**Kick-off: digital servo for model vehicles**

We need a brushless RC servo in the 40 × 20 mm standard size. It is for drivers of 1/10 and 1/8 cars and crawlers, and for aeroplane builders, who want more torque in a mount they already have. Plan for 30,000 a year.

**Performance at 7.4 V**
- 24 kg·cm (2.35 N·m) at stall, and 429°/s (60° in 0.14 s) unloaded
- 180° of commanded travel
- An arm is supplied, with its outermost hole 20 mm from the axis. There it must carry 4 kg for long periods and survive short stalls against a jammed linkage.
- No more than 1° of free play at the output
- The true angle must be known at power-up without a homing move, even after the arm was turned by hand

**What it fits**
- Mount window 41 × 20.5 mm, with a lead relief 9 mm wide and 8 mm deep at one short end
- M3 mounting screws, 10 mm apart across and 48 to 49.5 mm apart along, depending on the vehicle
- Output axis 10 mm from the middle of the body, toward the lead
- Standard 25-tooth spline, 5.9 mm across, with an M3 arm screw
- At most 30 mm of body below the mounting face and 13 mm above it, not counting spline and arm
- Receiver supply 4.8 to 7.4 V, about 25 W at stall. Universal three-pin plug at 2.54 mm pitch, positive in the middle. The receiver may be 250 mm away.

**Mass:** 75 g at most, with arm.

**Environment:** dust, grit and spray from the wheels. No immersion rating is asked for.

**Making it:** our maker builds small geared drives in plastic and metal. Its plastics moulds open straight, without side cores, and it cannot hone bores of only a few millimetres. Assembly is by hand at a bench, so every joint must be within reach when its turn comes.

# The design

**What ratio does the motor want?**

The window is 20.5 mm wide, so I hold the body to 20 mm. With about 1.5 mm of wall each side, that leaves a 17 mm motor. I choose a bought three-phase unit, 17 × 16 mm, with Hall sensors: 16,000 rpm free and 14.7 mN·m stalled at 7.4 V. I assume a greased train passes on 76%.

Torque needs a ratio of at least 2.35 / (0.0147 × 0.76) = 210. Speed allows at most 16,000 × 6 / 429 = 224. That is a narrow gap, and 220.5 sits in it.

Three stages would be simpler. But the last wheel can be only 17 mm across inside the cover. With teeth of module 0.5, that gives about 3:1 and leaves 73:1 for two stages, or 8.6 each. A 10-tooth pinion of module 0.3 would then need a wheel of about 26 mm. So there are four stages: 10:50, 12:49, 10:36 and 11:33.

**Four stages in 40 mm**

The gears zigzag between two pins. Gears 1 and 3 share a centre pin at x = 1, and gear 2 turns almost over the motor shaft, at x = 10.2. A flat gear 2 would leave its pin held only by the top cover, because the motor pinion is in the way below. I dome the wheel instead and put a 6.6 mm tower inside it. The tower holds the pin's lower end and is open at the side, where the motor pinion meets gear 1.

Gears that pass each other stand 0.5 mm apart. The third wheel, 14.84 mm across, clears the 6.6 mm output shaft by 0.28 mm.

Tooth load settles the materials. With a form factor of 0.3:

- Motor pinion: 9.8 N / (1.2 × 0.3 × 0.3) = 91 MPa. Brass, good for about 140 MPa in fatigue, will do.
- First pinion: 36 N / (1.5 × 0.3 × 0.3) = 270 MPa, too much for brass.
- Third pinion: 285 N / (4 × 0.5 × 0.3) = 475 MPa.

From the first pinion on, the gears are case-hardened 16MnCr5.

Each pinion that carries a wheel is hobbed right through. Its teeth are turned down at one end and pressed into a broached star in its wheel, so torque goes through teeth and not through friction. The press is only 0.02 mm, because more would close the thin bore. Since we cannot hone these bores, they are reamed to 2.03 mm before hardening, and the soft stub is reamed again after pressing.

The centre pin carries the last two meshes. Taken as simply supported over 10.8 mm, it sees 154 N × 5.8 mm = 0.89 N·m, or 1,140 MPa at 2 mm diameter. Pressing its foot into the deck bush takes about a third off under the load. A 1.5 mm pin would see 2.4 times the stress, at least 1,800 MPa even with that help, which leaves hardened bearing steel almost no margin. So the pins are 2 mm.

**Holding the output**

The last mesh pushes with 2.35 / 0.00825 / cos 20° = 303 N. Two 6 × 10 × 2.5 mm ball bearings stand 9.3 mm apart. The upper one is pressed into the cover. The lower one sits in a skirt under the output wheel, round a hollow pedestal on the deck, and the sensor shaft comes up through that pedestal.

The mesh alone puts 213 N on the lower bearing. At stall the arm adds 118 N about 7.5 mm above the upper bearing. In its own worst direction each bearing then takes about 305 N, against a static rating of 218 N. At the lasting load it is about 105 N. Stall therefore stays open: both places need a bearing rated above 305 N, and I have to work out the room for it in skirt and cover.

For the angle, counting Hall pulses would save a part, but the count is lost when the arm is turned with the power off. A potentiometer keyed to the output always knows. Its slit blade springs against a slot in the output gear, so the coupling adds no play. A lug on the gear meets two blocks in the cover at 95° each side of neutral, which keeps the wiper on its track.

The output gear has a spline, a stop lug and a blind slot, none of which turning gives. At 30,000 a year a metal-injection-moulded blank is worth its tool. The gear teeth are then hobbed, and the bearing seats ground after hardening.

**A case in three layers**

Raising 4 kg on the arm takes about 1.1 A, or 2.4 W in 2 ohms. An all-nylon case would need more than 10 K just to get that through the thin wall round the motor, and would hardly spread it. The middle layer is therefore aluminium 6063, an extrusion with the motor's round seat in its section, sawn, milled at both ends and bored to size for the motor.

The covers and the gear deck are PA6-GF30, which gives seats, ribs and tabs in one shot. All their shapes draw straight. In the top cover the bearing, washer and O-ring seats get smaller upward, so one core forms them and the pieces go in from below. Brass bushes for the pins are moulded in. The deck's rim is a tight spigot in the top cover, which keeps the two output bearings in line. Its corner pads stand 0.05 mm proud, so the four M2 × 28 case screws clamp it.

The arm is PA6-GF30 too. At stall its neck beside the hub sees 118 N × 15.5 mm over 35 mm³, about 52 MPa. Moist PA6-GF30 breaks at some 100 MPa.

**Wires, and the order of assembly**

The board lies under the motor and is soldered straight to its pins, with a silicone pad between. The 22 AWG lead drops only about 0.1 V at 3.5 A. It is bonded into a rubber grommet, whose inner flange takes a pull.

On the board the plus wire meets a fuse first. A battery wired straight to the receiver hardly limits the current, and a shorted board could otherwise catch fire. The fuse is rated 5 A, so a stall loads it to 70%. At 10 A it blows within 5 s, in which the lead's copper warms by some 24 K. The 7 A or so that it may pass for longer warm the lead by about 35 K. A battery can push about 7.4 / 0.05 = 150 A through lead and fuse, so I take a type that breaks 300 A. Its 0.02 ohms cost 0.07 V at stall.

Gear 1 must go in sideways under the tower before its pin is pressed. The motor and sensor are then screwed under the deck, and all of it drops into the middle case. Gear 2, the output at neutral, and gear 3 follow from above, then the cover. Two 20° slopes on the output shaft lift the O-ring over the spline without cutting it.

The three sensor wires are long enough to solder with the board held 20 mm outside the case, and are then stowed in a loop. The board goes on its pins, and the bottom cover closes over it. For service, four screws open the case, but the board must be unsoldered to free the motor.

**Check against the brief**

- **Stall torque, 2.35 N·m:** 0.0147 × 220.5 × 0.76 = 2.46, or 2.40 after the 0.17 V (2.3%) lost in lead and fuse. To be tested, as the margin is 2% and the friction is assumed.
- **Speed, 429°/s:** 16,000 × 6 / 220.5 = 435, before O-ring drag. To be tested.
- **Travel, 180°:** met; the stops stand 190° apart.
- **4 kg at 20 mm for long periods:** missed, because of the heat. At 0.78 N·m the bearings hold, but 2.4 W over the 22 cm² outside of the middle case is some 70 K above still air at 15 W/m²K, and metal that hot burns a finger. With both covers in aluminium too, the rise over the body's 57 cm² is 2.4 / (0.0057 × 15) = 28 K. But their 5.3 cm³ would weigh 7 g more than in nylon, and the servo 78 g, which is 3 g too much. Before release I have to work out where that weight can be saved, and how an aluminium top cover takes its screws, bushes and bearing. The lower one must be insulated inside, because the motor's pins end only 0.5 mm above its floor.
- **Short stalls:** missed. The bearings go 40% over their static rating, so larger ones are due before release, their extra weight has to be saved too, and the firmware has to cut long stalls back. Then to be tested.
- **Play, 1°:** estimated at 0.9° from teeth and pins. The last mesh alone gives 0.04 / 8.25 = 0.28°. To be tested; honed bores would have helped.
- **Angle at power-up:** met by the potentiometer, whose 220° track covers the 190° between the stops.
- **Window and relief:** met. The body is 40 × 20 mm, 40.6 mm at the tab roots, in a window of 41 × 20.5 mm. The boot is 7.2 mm wide and stands out 6 mm, in a relief of 9 × 8 mm.
- **Mounting screws:** met. The 4.6 mm holes are open outward and take M3 from 48 to 49.5 mm.
- **Height:** met, 27 of 30 mm below the mounting face and 11.6 of 13 mm above.
- **Output axis, spline and arm screw:** met, 10 mm from the middle toward the lead, 25 teeth at 5.9 mm, and M3.
- **Supply:** 7.4 V × 3.5 A = 26 W, about as asked; to be measured. That the gate drivers still switch the half bridges fully at 4.8 V isn't shown, and has to be worked out from their data. The 5 A fuse carries a stall and blows before the lead overheats.
- **Plug and lead:** met, with contacts at 2.54 mm, plus in the middle, and about 300 mm of lead for the 250 mm.
- **Mass, 75 g:** estimated at 71 g with arm and nylon covers: 65 g of pieces, 4 g of lead, and 2 g of chips, solder, sensor wires and grease. To be weighed.
- **Grit and spray:** not met yet. The O-ring guards the shaft, but the seams and screws have no gasket. Both seams and the four screw heads need a seal before release. Then to be tested.

The model doesn't have the changes due before release yet: both covers are still nylon, the lower one has no insulation inside, the bearings are the small ones, and seams and screws are unsealed.

design.py (build123d, millimetres) builds the pieces and their assembly, and ends with product, the parts list, where each made piece names the folder of its shop programs. Its other words: bodies: what moves as one, the first standing still; joins: how the copies of a body hold; joints: a tree, each at 0 in the pose drawn; stops: copies that meet at the end of a range; couples: gears, screws, belts and cables; cables: drawn only; order: each copy with the way it comes from, and how far; show: about six seconds of the product at work; yearly: how many are made in a year; spec: the ratings, loads, sizes and flows of such a product; drives: what moves each axis; tools: tool points with their payload. Part 1 of 2:

FILE: design.py
"""Standard-size brushless digital RC servo, 24 kg cm: three-layer case, four spur stages, 25-tooth output."""

import math

from build123d import *


# In the servo's own frame z is the height above the bottom face, and the lead leaves toward -x.

# ---- Case
LENGTH, WIDTH, HEIGHT = 40, 20, 38.6
CORNER_R = 1.6
LOWER_SEAM, UPPER_SEAM = 4.8, 24
SCREW_PITCH = (35.4, 15.2)
SCREW_HEAD_D, SCREW_HEAD_H, SCREW_CROSS = 3.5, 1.2, (2.2, 0.5)
SCREW_D, SCREW_LENGTH, SCREW_CLEAR, SCREW_PILOT, SCREW_BOSS_R = 2, 28, 2.2, 1.7, 2
WALL, DRAFT, LEAD_IN_DRAFT = 1.2, 0.6, 5
PLAY = 0.1  # a side, where a moulding is located
LEAD_IN, CLEAR = 0.3, 0.3  # chamfer where a piece goes in; gap between a turning piece and a fixed one

# ---- Bottom cover
RECESS, RECESS_DEPTH, RECESS_R, RECESS_BLEND = (4.4, 4.6), 1.3, 2, 0.2
COUNTERBORE_D, SCREW_SEAT = 3.7, 2
SIDE_BEVEL, END_BEVEL = 1.2, 0.5
LABEL, LABEL_X, LABEL_DEPTH, LABEL_R = (8, 16), -11, 0.3, 0.3
DIMPLE_X, DIMPLE_D, DIMPLE_DEPTH, GATE_D, GATE_SUNK = -2, 2.4, 0.4, 1.4, 0.1
FLOOR, CORNER_FLOOR = 1.3, 2.9
LUG, SIDE_LUGS, END_LUG_PITCH = (2, 0.8), (-12, 2.5), 11  # lugs locate the cover in the middle case
LEDGE, LEDGES, LEDGE_GAP = 1.8, (-12, 2.5, 12), 0.2  # ledges back the board up and leave its solder joints unloaded

# ---- Middle case
CASE_WALL, SEAT_WALL = 1.4, 1.3
CHANNEL_SLIT, CHANNEL_WALL, WEB_R = 1.5, 1.2, 0.5
REBATE_R, LOWER_REBATE = 2.1, 0.8
DECK_LEDGE, DECK_LEDGE_X = (1.6, 1.1), -6.5  # a rib on each long wall carries the deck beside the output
NOTCH = (6, 3.2)  # for the grommet's neck

# ---- Top cover
SHOULDER, SHOULDER_R = 35.6, 0.4
TAB_SPAN, TAB_WIDTH, TAB_Z, TAB_T, TAB_R, TAB_ROOT_R = 55.2, 18, 27, 2.3, 1.8, 0.3
MOUNT_PITCH, MOUNT_D, MOUNT_STRETCH = (49.2, 10), 4.6, 1.4  # standard servo mount, 48 to 49.5 x 10
EJECTOR_X, EJECTOR_D, EJECTOR_DEPTH = 23.1, 4.1, 0.1
GUSSET = (6, 2.4, 1.2)  # length, height, thickness
HUMP_TOP, HUMP_R, HUMP_END, HUMP_CORNER, HUMP_SLOPE, HUMP_WALL = 38.2, 8.8, 17.4, 3.5, 25, 1.5
HUMP_ROOF, HUMP_BLEND = 1.6, 0.8
COLLAR_R, SHAFT_HOLE = 6.2, 6.4
GLAND_D, GLAND_H = 7.6, 1.3  # squeezes the O-ring by 20%, and is 76% full
SEAL_WASHER = (6.2, 8.6, 0.2)  # bore, outside, thickness: the gland's lower wall, which keeps the O-ring off the bearing
RING_RELIEF_D, RING_RELIEF_H = 8.8, 0.3  # only a bearing's outer ring bears on its seat's floor
RIB_T, INNER_R = 1, 0.4
STOP_BLOCK_T, STOP_BLOCK_IN = 3.6, 5.15  # the upper bearing passes between the two stop blocks

# ---- Gear train; a gear is (module, teeth, profile shift, thinning)
# Each mesh has 0.04 to 0.055 of backlash, runs with its centres 0.04 close, and keeps a contact ratio over 1.1 with them 0.08 wide
# Teeth and pins together leave 0.9 degrees of play at the output
MOTOR_PINION, WHEEL_1 = (0.3, 10, 0.4, 0.02), (0.3, 50, -0.45, 0.02)
PINION_1, WHEEL_2 = (0.3, 12, 0.4, 0.02), (0.3, 49, -0.25, 0.03)
PINION_2, WHEEL_3 = (0.4, 10, 0.4, 0.02), (0.4, 36, -0.45, 0.01)
PINION_3, OUTPUT_WHEEL = (0.5, 11, 0.45, 0.01), (0.5, 33, -0.5, 0.01)
PRESSURE_ANGLE = 20
OUTPUT_X, OUTPUT_CENTRES, MOTOR_CENTRES, DOME_CENTRES = -10, 11, 9, 9.2
CENTRE_X = OUTPUT_X + OUTPUT_CENTRES
MOTOR_X, DOME_X = CENTRE_X + MOTOR_CENTRES, CENTRE_X + DOME_CENTRES
FACE_1, FACE_2, FACE_3, FACE_4, MOTOR_PINION_FACE = 1.2, 1.5, 2.4, 4, 2.7
PINION_2_FACE = 4.5  # it runs on above wheel 3, so that its bore reaches the line of the two tooth forces' resultant
# A pinion's teeth, turned down at one end, key it into a broached star in its wheel: (root, tip) diameters
STAR_1, STAR_2, STAR_3 = (3.2, 3.8), (3.5, 4.3), (4.9, 5.9)
PRESS = 0.02  # interference over the tips of the star; light, because it closes the pinion's bore
EDGE, BORE_EDGE = 0.1, 0.15  # chamfers of the small turned pieces; those of the bores hold grease
DOME_D, DOME_BORE, DOME_ROOF = 9.6, 7.2, 2.2
PINION_BORE = 2.03  # too small to hone, so reamed before hardening, with the least play that the quench allows
PIN_D, CENTRE_PIN_LENGTH, DOME_PIN_LENGTH = 2, 15.4, 11.9
BUSH_D, BUSH_BORE, BUSH_LENGTH, BUSH_PROUD, BUSH_BOSS_R = 4, 2.01, 2.2, 0.2, 3.1
DECK_BUSH_BORE, PIN_FOOT_D = 2, 2.02  # the centre pin's foot is pressed in, which takes a third off its bending
BUSH_GROOVE_D, BUSH_GROOVE_Z, BUSH_GROOVE_W = 3.4, 0.6, 0.8  # the nylon flows into it and locks the bush
END_PLAY, STACK_PLAY, OUTPUT_FLOAT = 0.1, 0.05, 0.1  # at a bush or the tower; between gears 1 and 3; under the upper bearing
GEAR_GAP = 0.5  # between gears that pass each other; 0.25 of it is left when both have floated toward each other

# ---- Gear deck
DECK_SEAT, DECK_T, DECK_RIM_TOP, RIM_T = 20.3, 2.3, 25.6, 0.8
DECK_TOP = DECK_SEAT + DECK_T
SPIGOT_FIT, CRUSH = 0.02, 0.05  # the rim is tight in the top cover, a side; the corner pads stand proud, so that the case screws clamp the deck
GEAR_1_WAY = 15.9  # gear 1 slides in from the side, under the tower
TOWER_D, TOWER_BORE = 6.6, 4.32  # the bore centres the motor's pilot
PEDESTAL_D, PEDESTAL_SHOULDER_D, SENSOR_HOLE = 8.4, 6.8, 3.5
PEDESTAL_RIB_T, PEDESTAL_RIBS = 2, 5
SPRUE_X, SPRUE_D, SPRUE_TAPER = -2.5, 2, 1.5  # the deck is gated on its underside, in the free room between sensor and motor seat

# ---- Heights in the gear stack
DECK_BUSH_LENGTH = DECK_T + BUSH_PROUD
GEAR_1_Z = DECK_TOP + BUSH_PROUD + END_PLAY
WHEEL_2_Z = GEAR_1_Z + FACE_1 + GEAR_GAP
GEAR_3_Z = WHEEL_2_Z + FACE_2 + GEAR_GAP
PINION_1_FACE, PINION_3_FACE = GEAR_3_Z - STACK_PLAY - GEAR_1_Z - FACE_1, FACE_4 + GEAR_GAP
WHEEL_3_Z = GEAR_3_Z + PINION_3_FACE
GEAR_TOP = WHEEL_3_Z + FACE_3
DOME_TOP = WHEEL_3_Z - GEAR_GAP
TOWER_TOP, TOWER_WINDOW_TOP = DOME_TOP - DOME_ROOF - END_PLAY, WHEEL_2_Z
OUTPUT_Z, LOWER_BEARING_Z = GEAR_3_Z, WHEEL_2_Z
UPPER_BUSH_Z = {CENTRE_X: GEAR_TOP + END_PLAY, DOME_X: DOME_TOP + PINION_2_FACE + END_PLAY}
DOME_PIN_Z = UPPER_BUSH_Z[DOME_X] + BUSH_LENGTH - END_PLAY - DOME_PIN_LENGTH

# ---- Output
# The lower bearing sits in a skirt under the wheel, 9.3 from the upper one. Against a static rating of 218 N, the last mesh puts
# 213 N on it at stall; with the arm's force in line each bearing takes 305 N at stall, and 105 N at the lasting load
BEARING = (6, 10, 2.5)  # MR106: bore, outside, width
UPPER_BEARING_Z, SKIRT_D = 33.9, 12.4
GLAND_Z = UPPER_BEARING_Z + BEARING[2] + RING_RELIEF_H
SHAFT_FIT, BEARING_FIT, COVER_FIT = 0.005, 0.01, 0.03  # the inner rings slip on shaft and pedestal; the outer ones are pressed into skirt and cover
SHOULDER_D, SHOULDER_ROOT_R, RELIEF_H = 6.6, 0.4, 0.3
SPLINE, SPLINE_D, SPLINE_ANGLE, SPLINE_Z, SPLINE_TOP = (0.22, 25, 0.4, 0.02), 5.9, 30, 39.3, 42.6  # 25T standard servo spline
RING_LEAD_IN, NOSE_D, NOSE_R = 20, 5.3, 1  # ISO 3601-2 lead-in for the O-ring, whose bore is 5.6 in its gland: degrees, small end, blend
ARM_THREAD, ARM_THREAD_DEPTH, ARM_TAP_DRILL, ARM_DRILL_DEPTH = 3, 5.5, 2.5, 8
SENSOR_SLOT, SENSOR_SLOT_DEPTH, SENSOR_FUNNEL, SENSOR_GRIP = (4.2, 1.8), 3.6, 0.5, 2.4
STOP_LUG = (7.3, 2.4, 2.9)  # reach, width, height
TRAVEL, OVERTRAVEL, POSE = 180, 5, 85
SHAFT_RING = (6, 1)  # O-ring: bore, cord

# ---- A usual arm
ARM_HUB_D, ARM_TIP_D, ARM_T, ARM_WEB = 9, 5, 3.2, 1.6
ARM_HOLES, ARM_HOLE_D, ARM_SCREW_HOLE, ARM_SCREW_LENGTH = (12, 16, 20), 2, 3.2, 6
ARM_SOCKET, ARM_TEETH_BACK, ARM_FIT = 3.4, 6, 0.03  # the socket is tight on the spline's flanks
ARM_WASHER = (3.2, 7, 0.5)  # DIN 137 M3: bore, outside, thickness

# ---- Motor
MOTOR_D, MOTOR_LENGTH, MOTOR_SHAFT_D, MOTOR_SEAT_D = 17, 16, 1.5, 17.05
MOTOR_PILOT_D, MOTOR_PILOT_H = 4.3, 1
MOTOR_SCREW_PITCH, MOTOR_SCREW_D, MOTOR_SCREW_LENGTH, MOTOR_SCREW_CLEAR, MOTOR_SCREW_DEPTH = 11, 1.6, 4, 1.8, 3
MAGNET_D, MAGNET_LENGTH, AIR_GAP, RUNNING = 7, 10, 0.2, 0.04
MOTOR_FLAT, BOND_LINE = 0.55, 0.015  # the shaft's flat, from its axis; a side, for the pinion's retaining compound
MOTOR_PINION_Z = DECK_SEAT + MOTOR_PILOT_H + CLEAR
PHASE_X, PHASE_PITCH, PHASE_PIN_D = 5.6, 3.4, 0.8
HALL_X, HALL_PITCH, HALL_PIN_D = -6.2, 1.5, 0.45
MOTOR_PIN_LENGTH = 2.5

# ---- Potentiometer
SENSOR_BODY, SENSOR_EAR_T = (11, 9.6, 4.2), 0.8
SENSOR_SCREW_PITCH, SENSOR_SCREW_D, SENSOR_SCREW_LENGTH, SENSOR_PILOT, SENSOR_BOSS_R = 13.2, 1.7, 5, 1.3, 1.7
SENSOR_SHAFT_D, SENSOR_BLADE, SENSOR_SLIT = 3, 1.9, (0.6, 7)
SENSOR_LUG_Y, SENSOR_LUG_PITCH, SENSOR_LUG_H = 3.6, 2.5, 2
SENSOR_Z = DECK_SEAT - SENSOR_BODY[2]

# ---- Board
BOARD, BOARD_T, BOARD_NOTCH, BOARD_R = (35.4, 15.4), 0.8, 2.4, 1
PAD, PAD_T, PAD_R = (9, 12), 0.3, 2
BOARD_TOP = DECK_SEAT - MOTOR_LENGTH - PAD_T
LEAD_PAD_X, LEAD_PAD_PITCH, LEAD_HOLE = -13, 2.4, 1
SENSOR_PAD, SENSOR_PAD_PITCH, SENSOR_WIRE_HOLE = (-7.6, 6.3), 1.8, 0.6
PHASE_HOLE, HALL_HOLE = 1, 0.65
FUSE, FUSE_AT = (6.1, 2.7, 2.7), (-9, -5.4)  # on the upper side, under the loop of the sensor wires

# ---- Lead
CORE_D = 1.4
BOOT_ROOT, BOOT_TIP, BOOT_LENGTH, BOOT_R = (6.2, 4.2), (5.5, 3.1), 5, 0.5
FLANGE, FLANGE_T = (7.2, 5), 1
ANCHOR, ANCHOR_T, ANCHOR_RISE = (8.5, 5.2), 1.2, 0.4  # the inner flange, which takes a pull on the lead
NECK_SQUEEZE, LEAD_SQUEEZE = 0.2, 0.2  # the cover presses the neck, and the neck grips the lead
LEAD_Z = LOWER_SEAM + NOTCH[1] / 2
SENSOR_WIRE_D, SENSOR_WIRE_BEND = 0.8, 2.8
SERVICE_LOOP, SERVICE_LOOP_PITCH = (-0.5, -1), 0.85  # x of the outer sensor wire's way back, y of the loop's middle
COIL_X, COIL_R, COIL_TURNS, COIL_END_R = -82, (22, 14), 2, 7  # the rest of the lead, about 300 mm in all, lies coiled
PLUG, PLUG_PITCH = (14, 7.9, 2.7), 2.54  # universal receiver plug

UP = (Align.CENTER, Align.CENTER, Align.MIN)
DOWN = (Align.CENTER, Align.CENTER, Align.MAX)
INSIDE = (LENGTH - 2 * WALL, WIDTH - 2 * WALL)
DECK_SIZE = tuple(size + 2 * SPIGOT_FIT for size in INSIDE)
DECK_REBATE = tuple(size + 2 * PLAY for size in INSIDE)
QUARTERS = [(1, 1), (-1, 1), (-1, -1), (1, -1)]
SCREWS = [(i * SCREW_PITCH[0] / 2, j * SCREW_PITCH[1] / 2) for i, j in QUARTERS]
MOTOR_SCREWS = [(MOTOR_X, j * MOTOR_SCREW_PITCH / 2) for j in (1, -1)]
SENSOR_SCREWS = [(OUTPUT_X, j * SENSOR_SCREW_PITCH / 2) for j in (1, -1)]
PHASE_PINS = [(MOTOR_X + PHASE_X, k * PHASE_PITCH) for k in (-1, 0, 1)]
HALL_PINS = [(MOTOR_X + HALL_X, k * HALL_PITCH) for k in range(-2, 3)]
LEAD_PADS = [(LEAD_PAD_X, k * LEAD_PAD_PITCH) for k in (-1, 0, 1)]
SENSOR_PADS = [(SENSOR_PAD[0] + k * SENSOR_PAD_PITCH, SENSOR_PAD[1]) for k in (-1, 0, 1)]
DECK_BUSH = Location((CENTRE_X, 0, DECK_SEAT))
UPPER_BUSHES = [Location((x, 0, z + BUSH_LENGTH), (180, 0, 0)) for x, z in UPPER_BUSH_Z.items()]
SENSOR_LUGS = [(OUTPUT_X + k * SENSOR_LUG_PITCH, SENSOR_LUG_Y) for k in (-1, 0, 1)]


def level(z):
    return Plane.XY.offset(z)


def polar(radius, degrees):
    return radius * math.cos(math.radians(degrees)), radius * math.sin(math.radians(degrees))


def tip_d(gear):
    module, teeth, shift, _ = gear
    return module * (teeth + 2 + 2 * shift)


def root_d(gear):
    module, teeth, shift, _ = gear
    return module * (teeth - 2.5 + 2 * shift)


def flank(gear, inner_d, outer_d, angle=PRESSURE_ANGLE):
    """An involute flank as (radius, degrees from the tooth's middle), from the root outward."""
    module, teeth, shift, thinning = gear
    alpha = math.radians(angle)
    base = module * teeth / 2 * math.cos(alpha)
    half = (math.pi / 2 + 2 * shift * math.tan(alpha) - thinning / module) / teeth + math.tan(alpha) - alpha
    radii = [(inner_d + (outer_d - inner_d) * k / 5) / 2 for k in range(6)]
    rolls = [math.sqrt(max((r / base) ** 2 - 1, 0)) for r in radii]
    return [(r, math.degrees(half - t + math.atan(t))) for r, t in zip(radii, rolls)]


def toothed(gear, inner_d=None, outer_d=None, **form):
    """The outline of a spur gear, with a tooth on +x; its tips end just outside the blank."""
    side = flank(gear, inner_d or root_d(gear), outer_d or tip_d(gear) + 0.04, **form)
    (root, root_half), (tip, tip_half), pitch = side[0], side[-1], 360 / gear[1]
    with BuildSketch() as outline:
        with BuildLine():
            for middle in (k * pitch for k in range(gear[1])):
                Spline([polar(r, middle - a) for r, a in side])
                ThreePointArc(*(polar(tip, middle + a) for a in (-tip_half, 0, tip_half)))
                Spline([polar(r, middle + a) for r, a in reversed(side)])
                ThreePointArc(*(polar(root, middle + a) for a in (root_half, pitch / 2, pitch - root_half)))
        make_face()
    return outline.sketch


def half_section(points):
    """A turned piece's section from (diameter, z) corners."""
    with BuildSketch(Plane.XZ) as section:
        with BuildLine():
            Polyline([(d / 2, z) for d, z in points], close=True)
        make_face()
    return section.sketch


# ---------------------------------------------------------------- case

def make_bottom_cover():
    lug_top, board_z = LOWER_SEAM + LOWER_REBATE - 2 * PLAY, BOARD_TOP - BOARD_T - LEDGE_GAP
    corners = [(i * LENGTH / 2, j * WIDTH / 2) for i, j in QUARTERS]
    with BuildPart() as cover:
        with BuildSketch(level(LOWER_SEAM)):
            RectangleRounded(LENGTH, WIDTH, CORNER_R)
        extrude(amount=-LOWER_SEAM, taper=DRAFT)
        # bevels round the bottom face
        for plane, half, bevel in ((Plane.YZ, WIDTH / 2, SIDE_BEVEL), (Plane.XZ, LENGTH / 2, END_BEVEL)):
            with BuildSketch(plane):
                with Locations((half, 0), (-half, 0)):
                    RegularPolygon(bevel, 4)
            extrude(amount=LENGTH, both=True, mode=Mode.SUBTRACT)
        # room for the board; the floor steps up over the screw recesses
        with BuildSketch(level(LOWER_SEAM)):
            Rectangle(*INSIDE)
        extrude(amount=CORNER_FLOOR - LOWER_SEAM, taper=DRAFT, mode=Mode.SUBTRACT)
        with BuildSketch(level(CORNER_FLOOR)):
            Rectangle(INSIDE[0] - 2 * PLAY, INSIDE[1] - 2 * PLAY)
            with Locations(corners):
                RectangleRounded(2 * (RECESS[0] + WALL), 2 * (RECESS[1] + WALL), RECESS_R + WALL, mode=Mode.SUBTRACT)
        extrude(amount=FLOOR - CORNER_FLOOR, mode=Mode.SUBTRACT)
        fillet(cover.edges().filter_by_position(Axis.Z, FLOOR - PLAY, FLOOR + PLAY).filter_by(Plane.XY), INNER_R)
        with BuildSketch():
            with Locations(corners):
                RectangleRounded(2 * RECESS[0], 2 * RECESS[1], RECESS_R)
        extrude(amount=RECESS_DEPTH, mode=Mode.SUBTRACT)
        rims = cover.edges(Select.LAST).group_by(Axis.Z)[0]
        fillet(rims.filter_by(lambda e: abs(e.center().X) < LENGTH / 2 - 2 * END_BEVEL and abs(e.center().Y) < WIDTH / 2 - SIDE_BEVEL - PLAY), RECESS_BLEND)
        # screw bosses
        with BuildSketch(level(LOWER_SEAM)):
            with Locations(SCREWS):
                Circle(SCREW_BOSS_R)
        extrude(amount=CORNER_FLOOR - LOWER_SEAM)
        # locating lugs and the board's ledges
        side_y, end_x = INSIDE[1] / 2 - PLAY - LUG[1] / 2, INSIDE[0] / 2 - PLAY - LUG[1] / 2
        for z, top, grown in ((FLOOR, LOWER_SEAM, 2 * PLAY), (LOWER_SEAM, lug_top, 0)):
            with BuildSketch(level(z)):
                with Locations([(x, j * (side_y + grown / 2)) for x in SIDE_LUGS for j in (1, -1)]):
                    Rectangle(LUG[0], LUG[1] + grown)
                with GridLocations(2 * end_x + grown, END_LUG_PITCH, 2, 2):
                    Rectangle(LUG[1] + grown, LUG[0])
            extrude(amount=top - z, taper=0 if grown else LEAD_IN_DRAFT)
        with BuildSketch(level(FLOOR)):
            with Locations([(x, j * (INSIDE[1] - LEDGE) / 2) for x in LEDGES for j in (1, -1)]):
                Rectangle(RIB_T, LEDGE)
        extrude(amount=board_z - FLOOR)
        with Locations(SCREWS):
            Cylinder(SCREW_CLEAR / 2, lug_top, align=UP, mode=Mode.SUBTRACT)
            Cylinder(COUNTERBORE_D / 2, SCREW_SEAT, align=UP, mode=Mode.SUBTRACT)
        # label field, and the dished dimple with the gate's stub
        with BuildSketch():
            with Locations((LABEL_X, 0)):
                RectangleRounded(*LABEL, LABEL_R)
        extrude(amount=LABEL_DEPTH, mode=Mode.SUBTRACT)
        with Locations((DIMPLE_X, 0, DIMPLE_DEPTH)):
            Sphere((DIMPLE_D ** 2 / 4 + DIMPLE_DEPTH ** 2) / (2 * DIMPLE_DEPTH), align=DOWN, mode=Mode.SUBTRACT)
        with Locations((DIMPLE_X, 0, GATE_SUNK)):
            Cylinder(GATE_D / 2, DIMPLE_DEPTH, align=UP)
    return cover.part


def case_section(seat_d=MOTOR_SEAT_D):
    """The extrusion: a room for the electronics, the motor's seat, and four open screw channels."""
    with BuildSketch() as room:
        with Locations((CASE_WALL - LENGTH / 2, 0)):
            Rectangle(LENGTH / 2 - CASE_WALL + MOTOR_X, WIDTH - 2 * CASE_WALL, align=(Align.MIN, Align.CENTER))
        with Locations((MOTOR_X, 0)):
            Circle(MOTOR_D / 2 + SEAT_WALL, mode=Mode.SUBTRACT)
        with Locations(SCREWS):
            Circle(SCREW_CLEAR / 2 + CHANNEL_WALL, mode=Mode.SUBTRACT)
        with Locations([(DECK_LEDGE_X, j * (WIDTH / 2 - CASE_WALL)) for j in (1, -1)]):
            Rectangle(DECK_LEDGE[0], 2 * DECK_LEDGE[1], mode=Mode.SUBTRACT)
        fillet(room.vertices(), WEB_R)
    with BuildSketch() as section:
        RectangleRounded(LENGTH, WIDTH, CORNER_R)
        add(room.sketch, mode=Mode.SUBTRACT)
        with Locations((MOTOR_X, 0)):
            Circle(seat_d / 2, mode=Mode.SUBTRACT)
        for k, screw in enumerate(SCREWS):
            with Locations(Location(screw, 225 + 90 * k)):
                Circle(SCREW_CLEAR / 2, mode=Mode.SUBTRACT)
                Rectangle(3 * CHANNEL_WALL, CHANNEL_SLIT, align=(Align.MIN, Align.CENTER), mode=Mode.SUBTRACT)
    return section.sketch


def make_middle_case():
    with BuildPart() as case:
        extrude(level(LOWER_SEAM) * case_section(), amount=UPPER_SEAM - LOWER_SEAM, dir=(0, 0, 1))
        # rebates for the deck and for the bottom cover's lugs
        for size, z, depth in ((DECK_REBATE, DECK_SEAT, UPPER_SEAM - DECK_SEAT), (INSIDE, LOWER_SEAM, LOWER_REBATE)):
            with BuildSketch(level(z)):
                RectangleRounded(*size, REBATE_R)
            extrude(amount=depth, mode=Mode.SUBTRACT)
        # lead-ins at both rebates and at the motor's seat
        for end in (0, -1):
            chamfer(case.faces().sort_by(Axis.Z)[end].inner_wires()[0].edges(), LEAD_IN)
        with Locations((MOTOR_X, 0, DECK_SEAT)):
            Cone(MOTOR_SEAT_D / 2 - LEAD_IN, MOTOR_SEAT_D / 2 + LEAD_IN, 2 * LEAD_IN, align=DOWN, mode=Mode.SUBTRACT)
        with Locations((-LENGTH / 2, 0, LOWER_SEAM)):
            Box(4 * CASE_WALL, *NOTCH, align=UP, mode=Mode.SUBTRACT)
    return case.part


def hump_outline(inset=0):
    with BuildSketch() as outline:
        with Locations((OUTPUT_X, 0)):
            Circle(HUMP_R - inset)
            Rectangle(HUMP_END - inset - OUTPUT_X, 2 * (HUMP_R - inset), align=(Align.MIN, Align.CENTER))
        fillet(outline.vertices().group_by(Axis.X)[-1], HUMP_CORNER - inset)
    return outline.sketch


def stop_blocks():
    """Their faces lie flat on the lug's sides when the output has gone OVERTRAVEL past an end of its travel."""
    with BuildSketch() as blocks:
        with Locations(Location((OUTPUT_X, 0), 90 - TRAVEL / 2 - OVERTRAVEL)):
            with Locations((STOP_LUG[1] / 2, STOP_BLOCK_T / 2)):
                Rectangle(STOP_BLOCK_T, WIDTH / 2, align=(Align.MIN, Align.MIN))
        mirror(about=Plane.XZ)
    return blocks.sketch


def make_top_cover():
    ceiling, hump_ceiling = SHOULDER - WALL, HUMP_TOP - HUMP_ROOF
    _, bearing_d, bearing_h = BEARING
    pocket_z, pocket_top = UPPER_BEARING_Z - OUTPUT_FLOAT, UPPER_BEARING_Z + bearing_h
    block_z = OUTPUT_Z + FACE_4 + OUTPUT_FLOAT + CLEAR
    with BuildPart() as cover:
        with BuildSketch(level(TAB_Z)) as outline:
            RectangleRounded(LENGTH, WIDTH, CORNER_R)
        extrude(amount=SHOULDER - TAB_Z, taper=DRAFT)
        fillet(cover.edges().group_by(Axis.Z)[-1], SHOULDER_R)
        extrude(outline.sketch, amount=UPPER_SEAM - TAB_Z)
        # mounting tabs with open holes, gussets and ejector marks
        with BuildSketch(level(TAB_Z)):
            RectangleRounded(TAB_SPAN, TAB_WIDTH, TAB_R)
            with GridLocations(MOUNT_PITCH[0] + MOUNT_STRETCH, MOUNT_PITCH[1], 2, 2):
                SlotCenterToCenter(MOUNT_STRETCH, MOUNT_D, mode=Mode.SUBTRACT)
        extrude(amount=TAB_T)
        with BuildSketch(Plane.XZ):
            for i in (1, -1):
                root, top = i * (LENGTH / 2 - WALL / 2), TAB_Z + TAB_T
                with BuildLine():
                    Polyline((root, top), (root + i * GUSSET[0], top), (root, top + GUSSET[1]), close=True)
                make_face()
        extrude(amount=GUSSET[2] / 2, both=True)
        with BuildSketch(Plane.XZ):
            with Locations((0, TAB_Z)):
                Rectangle(LENGTH + 2 * TAB_ROOT_R, TAB_ROOT_R, align=(Align.CENTER, Align.MAX))
            with Locations([(i * (LENGTH / 2 + TAB_ROOT_R), TAB_Z - TAB_ROOT_R) for i in (1, -1)]):
                Circle(TAB_ROOT_R, mode=Mode.SUBTRACT)
        extrude(amount=WIDTH / 2 - CORNER_R, both=True)
        with Locations((EJECTOR_X, 0, TAB_Z), (-EJECTOR_X, 0, TAB_Z)):
            Cylinder(EJECTOR_D / 2, EJECTOR_DEPTH, align=UP, mode=Mode.SUBTRACT)
        # hump over the gears, and the gear room
        extrude(level(SHOULDER) * hump_outline(), amount=HUMP_TOP - SHOULDER, taper=HUMP_SLOPE)
        fillet(cover.edges().group_by(Axis.Z)[-1], HUMP_BLEND)
        with Locations((OUTPUT_X, 0, HUMP_TOP)):
            Cone(COLLAR_R + LEAD_IN, COLLAR_R - LEAD_IN, HEIGHT - HUMP_TOP, align=UP)
        with BuildSketch(level(UPPER_SEAM)):
            Rectangle(*INSIDE)
        extrude(amount=ceiling - UPPER_SEAM, taper=DRAFT, mode=Mode.SUBTRACT)
        fillet(cover.edges().filter_by_position(Axis.Z, ceiling - PLAY, ceiling + PLAY).filter_by(Plane.XY), INNER_R)
        extrude(level(ceiling) * hump_outline(HUMP_WALL), amount=hump_ceiling - ceiling, mode=Mode.SUBTRACT)
        # screw bosses; their ends hold the deck down
        with BuildSketch(level(UPPER_SEAM)):
            with Locations(SCREWS):
                Circle(SCREW_BOSS_R)
        extrude(amount=ceiling + WALL / 2 - UPPER_SEAM, taper=-DRAFT)
        with BuildSketch(level(UPPER_SEAM)):
            with Locations(SCREWS):
                Circle(SCREW_PILOT / 2)
        extrude(amount=ceiling - UPPER_SEAM, taper=DRAFT, mode=Mode.SUBTRACT)
        with Locations([(x, y, UPPER_SEAM) for x, y in SCREWS]):
            Cone(SCREW_CLEAR / 2, SCREW_CLEAR / 2 - LEAD_IN, LEAD_IN, align=UP, mode=Mode.SUBTRACT)
        # bosses for the bearing and the bushes, tied by ribs
        with Locations((OUTPUT_X, 0, pocket_z)):
            Cylinder(COLLAR_R, hump_ceiling - pocket_z, align=UP)
        for x, z in UPPER_BUSH_Z.items():
            with Locations((x, 0, hump_ceiling)):
                Cylinder(BUSH_BOSS_R, hump_ceiling - z - BUSH_PROUD, align=DOWN)
        with BuildSketch(level(UPPER_BUSH_Z[DOME_X] + BUSH_PROUD)):
            Rectangle(INSIDE[0], RIB_T)
            with Locations((DOME_X, 0)):
                Rectangle(RIB_T, INSIDE[1])
            add(hump_outline(WALL), mode=Mode.INTERSECT)
        extrude(amount=hump_ceiling - UPPER_BUSH_Z[DOME_X] - BUSH_PROUD)
        with BuildSketch(level(ceiling)):
            with Locations((CENTRE_X, 0)):
                Rectangle(RIB_T, INSIDE[1])
                Rectangle(OUTPUT_CENTRES, RIB_T, align=(Align.MAX, Align.CENTER))
            add(hump_outline(WALL), mode=Mode.INTERSECT)
        extrude(amount=hump_ceiling - ceiling)
        # the two blocks that the stop lug meets, grown into wall, roof and bearing boss, and clear of gear 3
        with BuildSketch(level(block_z)):
            add(stop_blocks())
            Rectangle(*INSIDE, mode=Mode.INTERSECT)
            with Locations((OUTPUT_X, 0)):
                Circle(STOP_BLOCK_IN, mode=Mode.SUBTRACT)
            with Locations((CENTRE_X, 0)):
                Circle(tip_d(WHEEL_3) / 2 + CLEAR, mode=Mode.SUBTRACT)
        extrude(amount=ceiling - block_z)
        with BuildSketch(level(ceiling)):
            add(stop_blocks())
            add(hump_outline(WALL), mode=Mode.INTERSECT)
        extrude(amount=hump_ceiling - ceiling)
        # seats: bearing, seal washer, O-ring and bushes
        seat_d, gland_top = bearing_d - COVER_FIT, GLAND_Z + GLAND_H
        bore = [(0, pocket_z), (2 * STOP_BLOCK_IN, pocket_z), (seat_d, pocket_z + LEAD_IN), (seat_d, pocket_top),
                (RING_RELIEF_D, pocket_top), (RING_RELIEF_D, GLAND_Z), (GLAND_D + BORE_EDGE, GLAND_Z), (GLAND_D, GLAND_Z + 2 * EDGE),
                (GLAND_D, gland_top), (SHAFT_HOLE, gland_top), (SHAFT_HOLE, HEIGHT), (0, HEIGHT)]
        revolve(Pos(OUTPUT_X, 0) * half_section(bore), Axis((OUTPUT_X, 0, 0), (0, 0, 1)), mode=Mode.SUBTRACT)
        with Locations(UPPER_BUSHES):
            add(bush_body(BUSH_LENGTH), mode=Mode.SUBTRACT)
    return cover.part


def make_deck():
    bore, _, bearing_h = BEARING
    seat_d, top, step = bore - BEARING_FIT, LOWER_BEARING_Z + bearing_h, LOWER_BEARING_Z - RELIEF_H
    ear_z, pad, pad_top = SENSOR_Z + SENSOR_EAR_T, 2 * (SCREW_BOSS_R + LEAD_IN), UPPER_SEAM + CRUSH
    with BuildPart() as deck:
        # plate and rim; the rim is the spigot for the top cover
        with BuildSketch(level(DECK_SEAT)):
            RectangleRounded(*DECK_SIZE, REBATE_R)
        extrude(amount=DECK_RIM_TOP - DECK_SEAT)
        chamfer(deck.edges().group_by(Axis.Z)[0], EDGE)
        chamfer(deck.edges().group_by(Axis.Z)[-1], LEAD_IN)
        with BuildSketch(level(pad_top)):
            room = Rectangle(DECK_SIZE[0] - 2 * RIM_T, DECK_SIZE[1] - 2 * RIM_T)
            with Locations(SCREWS):
                Rectangle(pad, pad)
        extrude(amount=DECK_RIM_TOP - pad_top, mode=Mode.SUBTRACT)
        # sunk between the four pads that the top cover bears on, and the ribs that tie the pedestal to rim and pads
        with BuildSketch(level(DECK_TOP)):
            add(room)
            with Locations(SCREWS):
                Circle(pad / 2, mode=Mode.SUBTRACT)
            with Locations((OUTPUT_X, 0)):
                with PolarLocations(0, PEDESTAL_RIBS, start_angle=90, angular_range=180, endpoint=True):
                    Rectangle(WIDTH / 2, PEDESTAL_RIB_T, align=(Align.MIN, Align.CENTER), mode=Mode.SUBTRACT)
        extrude(amount=pad_top - DECK_TOP, mode=Mode.SUBTRACT)
        # corners open for the case screws
        with BuildSketch(level(DECK_SEAT)):
            with Locations([(x + i * SCREW_CLEAR / 2, y + j * SCREW_CLEAR / 2) for (x, y), (i, j) in zip(SCREWS, QUARTERS)]):
                RectangleRounded(2 * SCREW_CLEAR, 2 * SCREW_CLEAR, SCREW_CLEAR / 2)
        extrude(amount=pad_top - DECK_SEAT, mode=Mode.SUBTRACT)
        # pedestal for the lower bearing, round the sensor's shaft
        pedestal = [(0, DECK_TOP), (PEDESTAL_D + EDGE, DECK_TOP), (PEDESTAL_D, step), (PEDESTAL_SHOULDER_D, step), (PEDESTAL_SHOULDER_D, LOWER_BEARING_Z),
                    (seat_d, LOWER_BEARING_Z), (seat_d, top - LEAD_IN), (seat_d - LEAD_IN, top), (0, top)]
        revolve(Pos(OUTPUT_X, 0) * half_section(pedestal), Axis((OUTPUT_X, 0, 0), (0, 0, 1)))
        with BuildSketch(level(DECK_SEAT)):
            with Locations((OUTPUT_X, 0)):
                Circle(SENSOR_HOLE / 2)
        extrude(amount=top - DECK_SEAT, taper=DRAFT, mode=Mode.SUBTRACT)
        # the way for gear 1 passes outside the bearing's seat, which stays a full round
        with BuildSketch(level(DECK_TOP)):
            with Locations((CENTRE_X, 0)):
                Rectangle(GEAR_1_WAY, WIDTH)
        extrude(amount=DECK_RIM_TOP - DECK_TOP, mode=Mode.SUBTRACT)
        # tower over the motor pinion, open toward gear 1; it holds the pin of the domed gear
        with BuildSketch(level(DECK_TOP)):
            with Locations((DOME_X, 0)):
                Circle(TOWER_D / 2)
        extrude(amount=TOWER_TOP - DECK_TOP, taper=DRAFT)
        extrude(level(DECK_SEAT) * tower_window(), amount=TOWER_WINDOW_TOP - DECK_SEAT, taper=DRAFT, mode=Mode.SUBTRACT)
        with Locations((DOME_X, 0, DOME_PIN_Z)):
            add(make_dome_pin(), mode=Mode.SUBTRACT)
        # bosses and holes for the sensor, the motor and the bush
        with BuildSketch(level(ear_z)):
            with Locations(SENSOR_SCREWS):
                Circle(SENSOR_BOSS_R)
        extrude(amount=DECK_SEAT - ear_z, taper=-DRAFT)
        with Locations([(x, y, ear_z) for x, y in SENSOR_SCREWS]):
            Cylinder(SENSOR_PILOT / 2, SENSOR_SCREW_LENGTH - SENSOR_EAR_T + 2 * LEAD_IN, align=UP, mode=Mode.SUBTRACT)
        with Locations([(x, y, DECK_SEAT) for x, y in MOTOR_SCREWS]):
            Cylinder(MOTOR_SCREW_CLEAR / 2, DECK_T, align=UP, mode=Mode.SUBTRACT)
        with Locations(DECK_BUSH):
            add(bush_body(DECK_BUSH_LENGTH), mode=Mode.SUBTRACT)
        # the sprue's stub, clipped level with the sensor's bosses
        add(deck_sprue(DECK_SEAT - ear_z))
    return deck.part


def deck_sprue(length):
    with BuildPart() as sprue:
        with BuildSketch(level(DECK_SEAT)):
            with Locations((SPRUE_X, 0)):
                Circle(SPRUE_D / 2)
        extrude(amount=-length, taper=SPRUE_TAPER)
    return sprue.part


def tower_window():
    """The opening through the deck for the motor's pilot, its pinion and the first mesh."""
    edge = CENTRE_X + GEAR_1_WAY / 2
    with BuildSketch() as window:
        with Locations((MOTOR_X, 0)):
            Circle(TOWER_BORE / 2)
        with Locations((edge, 0)):
            Rectangle(edge - DOME_X + TOWER_D / 2 + LEAD_IN, TOWER_D + LEAD_IN, align=(Align.MAX, Align.CENTER))
    return window.sketch


def lead_slot():
    with BuildSketch() as slot:
        SlotOverall(3 * CORE_D, CORE_D - LEAD_SQUEEZE)
    return slot.sketch


def make_grommet():
    """Along z, from the outer face of the case: tapered boot, flange, neck and inner flange."""
    with BuildPart() as grommet:
        for z, size in ((FLANGE_T, BOOT_ROOT), (FLANGE_T + BOOT_LENGTH, BOOT_TIP)):
            with BuildSketch(level(z)):
                RectangleRounded(*size, BOOT_R)
        loft()
        with BuildSketch():
            RectangleRounded(*FLANGE, BOOT_R)
        extrude(amount=FLANGE_T)
        Box(NOTCH[0], NOTCH[1] + NECK_SQUEEZE, CASE_WALL, align=DOWN)
        with BuildSketch(level(-CASE_WALL)):
            with Locations((0, -ANCHOR_RISE)):
                RectangleRounded(*ANCHOR, BOOT_R)
        extrude(amount=-ANCHOR_T)
        extrude(lead_slot(), amount=FLANGE_T + BOOT_LENGTH, both=True, mode=Mode.SUBTRACT)
    return grommet.part


# ---------------------------------------------------------------- gears

def pinion_blank(gear, face, star=None, stub=0):
    """(diameter, z) corners of a pinion's outside before hobbing; the stub that goes into the wheel is at z = 0, and tapers to start in it."""
    tip, top = tip_d(gear), stub + face
    foot = [(star[1] - 2 * LEAD_IN, 0), (star[1], LEAD_IN), (star[1], stub), (tip, stub)] if star else [(tip - 2 * EDGE, 0), (tip, EDGE)]
    return [*foot, (tip, top - EDGE), (tip - 2 * EDGE, top)]


def pinion(gear, face, star=None, stub=0):
    """A pinion with a star runs on a pin."""
    top, mouth = stub + face, PINION_BORE + 2 * BORE_EDGE
    bore = [(mouth, top), (PINION_BORE, top - BORE_EDGE), (PINION_BORE, BORE_EDGE), (mouth, 0)] if star else [(0, top), (0, 0)]
    with BuildPart() as part:
        revolve(half_section(pinion_blank(gear, face, star, stub) + bore), Axis.Z)
        extrude(toothed(gear), amount=top, mode=Mode.INTERSECT)
    return part.part


def wheel(gear, corners, mate, star):
    """The pinion enters from above, where the star is countersunk."""
    top, mouth = max(z for _, z in corners), star[1] / 2 + EDGE
    with BuildPart() as part:
        revolve(half_section(corners), Axis.Z)
        with Locations((0, 0, top)):
            Cone(0, mouth, mouth, align=DOWN, mode=Mode.SUBTRACT)
        extrude(toothed(gear), amount=top, mode=Mode.INTERSECT)
        extrude(toothed(mate, star[0], star[1] - PRESS), amount=top, mode=Mode.SUBTRACT)
    return part.part


def wheel_rim(gear, face):
    tip = tip_d(gear)
    return [(tip - 2 * EDGE, 0), (tip, EDGE), (tip, face - EDGE), (tip - 2 * EDGE, face)]


def disc(gear, face):
    return [(0, 0), *wheel_rim(gear, face), (0, face)]


def motor_shaft_section(play=0):
    with BuildSketch() as section:
        Circle(MOTOR_SHAFT_D / 2 + play)
        with Locations((MOTOR_FLAT + play, 0)):
            Rectangle(MOTOR_SHAFT_D, MOTOR_SHAFT_D, align=(Align.MIN, Align.CENTER), mode=Mode.SUBTRACT)
    return section.sketch


def make_motor_pinion():
    with BuildPart() as part:
        add(pinion(MOTOR_PINION, MOTOR_PINION_FACE))
        extrude(motor_shaft_section(BOND_LINE), amount=MOTOR_PINION_FACE, mode=Mode.SUBTRACT)
        Cone(MOTOR_SHAFT_D / 2 + LEAD_IN, 0, MOTOR_SHAFT_D / 2 + LEAD_IN, align=UP, mode=Mode.SUBTRACT)
    return part.part


def make_pinion_1():
    return pinion(PINION_1, PINION_1_FACE, STAR_1, FACE_1)


def make_pinion_2():
    return pinion(PINION_2, PINION_2_FACE, STAR_2, DOME_ROOF)


def make_pinion_3():
    return pinion(PINION_3, PINION_3_FACE, STAR_3, FACE_3)


def make_wheel_1():
    return wheel(WHEEL_1, disc(WHEEL_1, FACE_1), PINION_1, STAR_1)


def make_wheel_2():
    """Domed, so that it stands over the deck's tower."""
    top = DOME_TOP - WHEEL_2_Z
    corners = [(0, top - DOME_ROOF), (DOME_BORE, top - DOME_ROOF), (DOME_BORE, 0), *wheel_rim(WHEEL_2, FACE_2),
               (DOME_D, FACE_2), (DOME_D, top), (0, top)]
    return wheel(WHEEL_2, corners, PINION_2, STAR_2)


def make_wheel_3():
    return wheel(WHEEL_3, disc(WHEEL_3, FACE_3), PINION_3, STAR_3)


def lead_in_length(large_d, small_d):
    return (large_d - small_d) / 2 / math.tan(math.radians(RING_LEAD_IN))


def output_blank(screw_hole, stock=0, taper=0):
    """The output gear at neutral, before its teeth, from the wheel's underside; stock and taper are on the diameter."""
    foot, seat_z, spline_z, top = (z - OUTPUT_Z for z in (LOWER_BEARING_Z, UPPER_BEARING_Z - OUTPUT_FLOAT, SPLINE_Z, SPLINE_TOP))
    tip, seat_d = tip_d(OUTPUT_WHEEL), BEARING[0] - SHAFT_FIT + stock
    recess_d, recess_top = BEARING[1] - BEARING_FIT - stock, foot + BEARING[2]
    floor = recess_top + RELIEF_H
    recess = [(0, floor), (RING_RELIEF_D, floor), (RING_RELIEF_D, recess_top), (recess_d, recess_top),
              (recess_d, foot + LEAD_IN + stock / 2), (recess_d + stock + 2 * LEAD_IN, foot), (SKIRT_D, foot), (SKIRT_D + taper, 0)]
    rim = [(tip - 2 * EDGE, 0), (tip, EDGE), (tip - taper, FACE_4 - EDGE), (tip - taper - 2 * EDGE, FACE_4)]
    seat_top, run_out = (spline_z - lead_in_length(size, root_d(SPLINE)) for size in (seat_d, SPLINE_D))
    nose_z = top - lead_in_length(SPLINE_D, NOSE_D)
    shaft = [(SHOULDER_D, FACE_4), (SHOULDER_D, seat_z), (seat_d + taper, seat_z), (seat_d, seat_top),
             (SPLINE_D, run_out), (SPLINE_D, nose_z), (NOSE_D, top)]
    with BuildPart() as blank:
        revolve(half_section(recess + rim + shaft + screw_hole), Axis.Z)
        fillet(blank.edges().filter_by_position(Axis.Z, FACE_4 - PLAY / 2, FACE_4 + PLAY).filter_by(GeomType.CIRCLE).sort_by(SortBy.RADIUS)[0], SHOULDER_ROOT_R)
        fillet(blank.edges().filter_by_position(Axis.Z, nose_z - PLAY, nose_z + PLAY).filter_by(GeomType.CIRCLE), NOSE_R)
        with BuildSketch(level(FACE_4 - EDGE)):
            Circle(STOP_LUG[0])
            Rectangle(2 * STOP_LUG[0], STOP_LUG[1], align=(Align.MAX, Align.CENTER), mode=Mode.INTERSECT)
            Circle(SHOULDER_D / 2 - LEAD_IN, mode=Mode.SUBTRACT)
        extrude(amount=STOP_LUG[2] + EDGE)
        # the spline is moulded with the blank instead of being cut
        with BuildPart(mode=Mode.SUBTRACT):
            with BuildSketch(level(run_out)):
                Circle(SPLINE_D)
                add(toothed(SPLINE, outer_d=SPLINE_D + 0.04, angle=SPLINE_ANGLE), mode=Mode.SUBTRACT)
            extrude(amount=top - run_out)
            # its gaps run out on a second lead-in, which lifts the O-ring on to its seat
            with Locations((0, 0, run_out)):
                Cone(SPLINE_D / 2, root_d(SPLINE) / 2, spline_z - run_out, align=UP, mode=Mode.SUBTRACT)
        # slot for the sensor's blade, with a funnel that turns the blade into line
        with BuildSketch(level(floor)):
            SlotOverall(*SENSOR_SLOT)
        extrude(amount=SENSOR_SLOT_DEPTH, mode=Mode.SUBTRACT)
        chamfer(blank.faces().filter_by_position(Axis.Z, floor - PLAY, floor + PLAY).filter_by(Plane.XY)[0].inner_wires()[0].edges(), SENSOR_FUNNEL)
    return blank.part


def make_output_gear():
    top = SPLINE_TOP - OUTPUT_Z
    thread_end, drill_end = top - ARM_THREAD_DEPTH, top - ARM_DRILL_DEPTH
    screw_hole = [(ARM_THREAD, top), (ARM_THREAD, thread_end), (ARM_TAP_DRILL, thread_end), (ARM_TAP_DRILL, drill_end), (0, drill_end - 0.3 * ARM_TAP_DRILL)]
    with BuildPart() as gear:
        add(output_blank(screw_hole))
        extrude(toothed(OUTPUT_WHEEL), amount=top, both=True, mode=Mode.INTERSECT)
    return gear.part


def pin(length, foot=0):
    with BuildPart() as part:
        Cylinder(PIN_D / 2, length, align=UP)
        if foot:
            Cylinder(PIN_FOOT_D / 2, foot, align=UP)
        ends = part.edges().filter_by(GeomType.CIRCLE).group_by(Axis.Z)
        chamfer(ends[0] + ends[-1], LEAD_IN)
    return part.part


def make_centre_pin():
    return pin(CENTRE_PIN_LENGTH, DECK_T)


def make_dome_pin():
    return pin(DOME_PIN_LENGTH)


def bush_body(length):
    low, high = BUSH_GROOVE_Z, BUSH_GROOVE_Z + BUSH_GROOVE_W
    corners = [(0, 0), (BUSH_D, 0), (BUSH_D, low), (BUSH_GROOVE_D, low), (BUSH_GROOVE_D, high), (BUSH_D, high), (BUSH_D, length), (0, length)]
    with BuildPart() as body:
        revolve(half_section(corners), Axis.Z)
    return body.part


def bush(bore, length):
    """The end at z = 0 is moulded into the nylon; the other is the gear's thrust face."""
    with BuildPart() as part:
        add(bush_body(length))
        Cylinder(bore / 2, length, align=UP, mode=Mode.SUBTRACT)
        chamfer(part.edges().group_by(Axis.Z)[-1].sort_by(SortBy.RADIUS)[0], BORE_EDGE)
    return part.part


def make_pin_bush():
    return bush(BUSH_BORE, BUSH_LENGTH)


def make_deck_bush():
    return bush(DECK_BUSH_BORE, DECK_BUSH_LENGTH)


def make_seal_washer():
    bore, outside, thickness = SEAL_WASHER
    with BuildPart() as washer:
        Cylinder(outside / 2, thickness, align=UP)
        Hole(bore / 2)
    return washer.part


def make_arm():
    """z = 0 is the face that bears on the end of the spline."""
    with BuildPart() as arm:
        with BuildSketch(level(ARM_WEB)):
            with BuildLine():
                lean = math.degrees(math.acos((ARM_HUB_D - ARM_TIP_D) / 2 / ARM_HOLES[-1]))
                (hx, hy), (tx, ty) = polar(ARM_HUB_D / 2, lean), polar(ARM_TIP_D / 2, lean)
                reach = ARM_HOLES[-1]
                ThreePointArc((hx, hy), (-ARM_HUB_D / 2, 0), (hx, -hy))
                Line((hx, -hy), (reach + tx, -ty))
                ThreePointArc((reach + tx, -ty), (reach + ARM_TIP_D / 2, 0), (reach + tx, ty))
                Line((reach + tx, ty), (hx, hy))
            make_face()
        extrude(amount=-ARM_T)
        chamfer(arm.edges().group_by(Axis.Z)[-1], LEAD_IN)
        with Locations((0, 0, ARM_WEB - ARM_T)):
            Cylinder(ARM_HUB_D / 2, ARM_SOCKET + ARM_WEB - ARM_T, align=DOWN)
        socket = toothed((*SPLINE[:3], SPLINE[3] + ARM_FIT), root_d(SPLINE) + 2 * PLAY, SPLINE_D + PLAY, angle=SPLINE_ANGLE)
        extrude(socket, amount=ARM_SOCKET, dir=(0, 0, -1), mode=Mode.SUBTRACT)
        with Locations((0, 0, -ARM_SOCKET)):
            Cone(SPLINE_D / 2 + EDGE, SPLINE_D / 2 - LEAD_IN - EDGE, LEAD_IN, align=UP, mode=Mode.SUBTRACT)
        with BuildSketch():
            Circle(ARM_SCREW_HOLE / 2)
            with Locations([(x, 0) for x in ARM_HOLES]):
                Circle(ARM_HOLE_D / 2)
        extrude(amount=ARM_T, both=True, mode=Mode.SUBTRACT)
    return arm.part


# ---------------------------------------------------------------- electrics

def board_outline():
    with BuildSketch() as outline:
        Rectangle(*BOARD)
        with GridLocations(*BOARD, 2, 2):
            RectangleRounded(2 * BOARD_NOTCH, 2 * BOARD_NOTCH, 2 * BOARD_R, mode=Mode.SUBTRACT)
    return outline.sketch


def make_board():
    """It lies face down: the side with the chips looks at the bottom cover."""
    with BuildPart() as board:
        with BuildSketch():
            add(board_outline())
            for places, d in ((PHASE_PINS, PHASE_HOLE), (HALL_PINS, HALL_HOLE), (LEAD_PADS, LEAD_HOLE), (SENSOR_PADS, SENSOR_WIRE_HOLE)):
                with Locations([(x, -y) for x, y in places]):
                    Circle(d / 2, mode=Mode.SUBTRACT)
        extrude(amount=BOARD_T)
    return board.part


def make_pad():
    with BuildPart() as pad:
        with BuildSketch():
            RectangleRounded(*PAD, PAD_R)
        extrude(amount=PAD_T)
    return pad.part

# ---------------------------------------------------------------- bought parts

# Each bought unit is a fixed and a moving piece, without its windings, track, wiper or inner bearings

def make_motor_stator():
    """z = 0 is the mounting face; three phase pins and five Hall pins stand out of the back."""
    with BuildPart() as stator:
        Cylinder(MOTOR_D / 2, MOTOR_LENGTH, align=DOWN)
        chamfer(stator.edges().filter_by(GeomType.CIRCLE), LEAD_IN)
        Cylinder(MOTOR_PILOT_D / 2, MOTOR_PILOT_H, align=UP)
        chamfer(stator.edges().group_by(Axis.Z)[-1], LEAD_IN)
        with Locations((0, 0, -MOTOR_LENGTH / 2)):
            Cylinder(MAGNET_D / 2 + AIR_GAP, MAGNET_LENGTH + 2 * END_PLAY, mode=Mode.SUBTRACT)
        Cylinder((MOTOR_SHAFT_D + RUNNING) / 2, 2 * MOTOR_LENGTH, mode=Mode.SUBTRACT)
        with Locations([(0, y) for _, y in MOTOR_SCREWS]):
            Cylinder(MOTOR_SCREW_D / 2, MOTOR_SCREW_DEPTH, align=DOWN, mode=Mode.SUBTRACT)
        for places, d in ((PHASE_PINS, PHASE_PIN_D), (HALL_PINS, HALL_PIN_D)):
            with Locations([(x - MOTOR_X, y, -MOTOR_LENGTH) for x, y in places]):
                Cylinder(d / 2, MOTOR_PIN_LENGTH, align=DOWN)
    return stator.part


def make_motor_rotor():
    """The shaft's flat drives the pinion."""
    tail = MOTOR_LENGTH - CLEAR
    with BuildPart() as rotor:
        with Locations((0, 0, -tail)):
            Cylinder(MOTOR_SHAFT_D / 2, tail + MOTOR_PINION_Z - DECK_SEAT, align=UP)
        with Locations((0, 0, -MOTOR_LENGTH / 2)):
            Cylinder(MAGNET_D / 2, MAGNET_LENGTH)
        extrude(level(MOTOR_PINION_Z - DECK_SEAT) * motor_shaft_section(), amount=MOTOR_PINION_FACE)
        chamfer(rotor.edges().group_by(Axis.Z)[-1], EDGE)
    return rotor.part


def make_sensor_body():
    with BuildPart() as body:
        with BuildSketch():
            RectangleRounded(*SENSOR_BODY[:2], 1)
        extrude(amount=SENSOR_BODY[2])
        with BuildSketch():
            SlotCenterToCenter(SENSOR_SCREW_PITCH, 2 * SENSOR_BOSS_R, rotation=90)
            with Locations([(0, y) for _, y in SENSOR_SCREWS]):
                Circle(SENSOR_SCREW_D / 2 + EDGE, mode=Mode.SUBTRACT)
        extrude(amount=SENSOR_EAR_T)
        with Locations([(x - OUTPUT_X, y) for x, y in SENSOR_LUGS]):
            Box(1, 0.3, SENSOR_LUG_H, align=DOWN)
        with Locations((0, 0, 1)):
            Cylinder((SENSOR_SHAFT_D + RUNNING) / 2, SENSOR_BODY[2], align=UP, mode=Mode.SUBTRACT)
            Cylinder(SENSOR_SHAFT_D + AIR_GAP, 1 + 2 * END_PLAY, align=UP, mode=Mode.SUBTRACT)
    return body.part


def make_sensor_shaft():
    """With the wiper's disc; its slit blade springs into the slot of the output gear, so that no angle is lost."""
    foot = 1 + END_PLAY
    blade_z = LOWER_BEARING_Z + BEARING[2] - SENSOR_Z
    blade = RELIEF_H + SENSOR_GRIP
    with BuildPart() as shaft:
        with Locations((0, 0, foot)):
            Cylinder(SENSOR_SHAFT_D, 1, align=UP)
            Cylinder(SENSOR_SHAFT_D / 2, blade_z - foot, align=UP)
        with BuildSketch(level(blade_z)):
            Circle(SENSOR_SHAFT_D / 2)
            Rectangle(2 * SENSOR_SHAFT_D, SENSOR_BLADE, mode=Mode.INTERSECT)
        extrude(amount=blade)
        chamfer(shaft.edges().group_by(Axis.Z)[-1], LEAD_IN)
        with Locations((0, 0, blade_z + blade)):
            Box(2 * SENSOR_SHAFT_D, *SENSOR_SLIT, align=DOWN, mode=Mode.SUBTRACT)
    return shaft.part


def bearing_ring(outer):
    # the outer ring is drawn with its row of balls, without cage or raceways
    bore, outside, width = BEARING
    race, ball = (outside - bore) / 5, (outside - bore) * 0.3
    small, large = (outside - 1.2 * race, outside) if outer else (bore, bore + race)
    with BuildPart() as ring:
        Cylinder(large / 2, width, align=UP)
        Cylinder(small / 2, width, align=UP, mode=Mode.SUBTRACT)
        chamfer(ring.edges().filter_by(GeomType.CIRCLE).filter_by(lambda e: abs(2 * e.radius - (outside if outer else bore)) < 0.01), EDGE)
        if outer:
            with Locations((0, 0, width / 2)):
                with PolarLocations((bore + race + ball) / 2 + 0.01, 12):
                    Sphere(ball / 2)
    return ring.part


def make_shaft_ring():
    with BuildPart() as ring:
        Torus(sum(SHAFT_RING) / 2, SHAFT_RING[1] / 2)
    return ring.part


def make_fuse():
    with BuildPart() as fuse:
        Box(*FUSE, align=UP)
    return fuse.part


def make_arm_washer():
    # the wave is drawn flat
    bore, outside, thickness = ARM_WASHER
    with BuildPart() as washer:
        Cylinder(outside / 2, thickness, align=UP)
        Hole(bore / 2)
    return washer.part


def screw(d, length, head_d, head_h, crown, cross, point=0):
    """A cross-recessed screw; z = 0 is the face under its head."""
    with BuildPart() as part:
        Cylinder(head_d / 2, head_h, align=UP)
        fillet(part.edges().group_by(Axis.Z)[-1], crown)
        tip = point or 0.12 * d
        revolve(half_section([(0, 0), (d, 0), (d, tip - length), (d * (0.2 if point else 0.76), -length), (0, -length)]), Axis.Z)
        for plane in (Plane.XZ, Plane.YZ):
            with BuildSketch(plane):
                with Locations((0, head_h)):
                    Trapezoid(cross[0], 0.85 * head_h, 55, rotation=180, align=(Align.CENTER, Align.MIN))
            extrude(amount=cross[1] / 2, both=True, mode=Mode.SUBTRACT)
    return part.part


def make_plug():
    """The lead enters at x = 0; the two lower long edges are bevelled as a key."""
    with BuildPart() as plug:
        Box(*PLUG, align=(Align.MIN, Align.CENTER, Align.CENTER))
        chamfer(plug.edges().filter_by(Axis.X).group_by(Axis.Z)[0], 0.6)
        with Locations([(0, k * PLUG_PITCH, 0) for k in (-1, 0, 1)]):
            with Locations((PLUG[0], 0, 0)):
                Box(PLUG[0], 1, 1, mode=Mode.SUBTRACT)
            with Locations((PLUG[0] / 2, 0, PLUG[2] / 2)):
                Box(3, 1.4, 0.8, mode=Mode.SUBTRACT)
    return plug.part


# ---------------------------------------------------------------- places

LYING = Location((0, 0, WIDTH / 2), (-90, 0, 0))
OUT, IN = [0, 1, 0], [0, -1, 0]


def at(x, y, z, turn=0, flip=False):
    return LYING * Location((x, y, z), (0, 0, turn)) * Rot(180 * flip, 0, 0)


def spot(x, y, z):
    return [x, z, WIDTH / 2 - y]


def meshing(turn, gear, mate, toward):
    """How far the mate is turned, when the gear is turned by turn and the mate lies at the angle toward."""
    return (toward + 180 - (0.5 - (toward - turn) * gear[1] / 360) * 360 / mate[1]) % (360 / mate[1])


TURN_3 = meshing(POSE, OUTPUT_WHEEL, PINION_3, 0)
TURN_2 = meshing(TURN_3, WHEEL_3, PINION_2, 0)
TURN_1 = meshing(TURN_2, WHEEL_2, PINION_1, 180)
TURN_MOTOR = meshing(TURN_1, WHEEL_1, MOTOR_PINION, 0)
ARM_TURN = POSE - ARM_TEETH_BACK * 360 / SPLINE[1]
PLUG_AT = [COIL_X - COIL_END_R, LEAD_Z + COIL_R[0] - COIL_R[1] + COIL_END_R, PLUG[1] / 2]


def lead_core(k):
    """One core of the flat lead: from its pad, through the grommet, round the coil, to the plug."""
    y, inner, outer = k * CORE_D, CASE_WALL + ANCHOR_T - LENGTH / 2, -LENGTH / 2 - FLANGE_T - BOOT_LENGTH
    way = [[spot(*LEAD_PADS[k + 1], BOARD_TOP), [-0.7, 0.7, 0]]]
    way += [[spot(x, y, LEAD_Z), [-1, 0, 0]] for x in (inner, outer, 2 * outer)]
    steps = 4 * COIL_TURNS
    for n in range(steps + 1):
        dx, dy = polar(COIL_R[0] + (COIL_R[1] - COIL_R[0]) * n / steps, -90 - 90 * n)
        height = 1.5 * CORE_D + (2 if n in (0, steps) else 0)
        way.append([[COIL_X + dx, LEAD_Z + COIL_R[0] + dy, height - y], [*polar(1, 180 - 90 * n), 0]])
    way.append([[*PLUG_AT[:2], PLUG_AT[2] - k * PLUG_PITCH], OUT])
    return {"d": CORE_D, "finish": "black plastic", "through": [["case", *p] for p in way]}
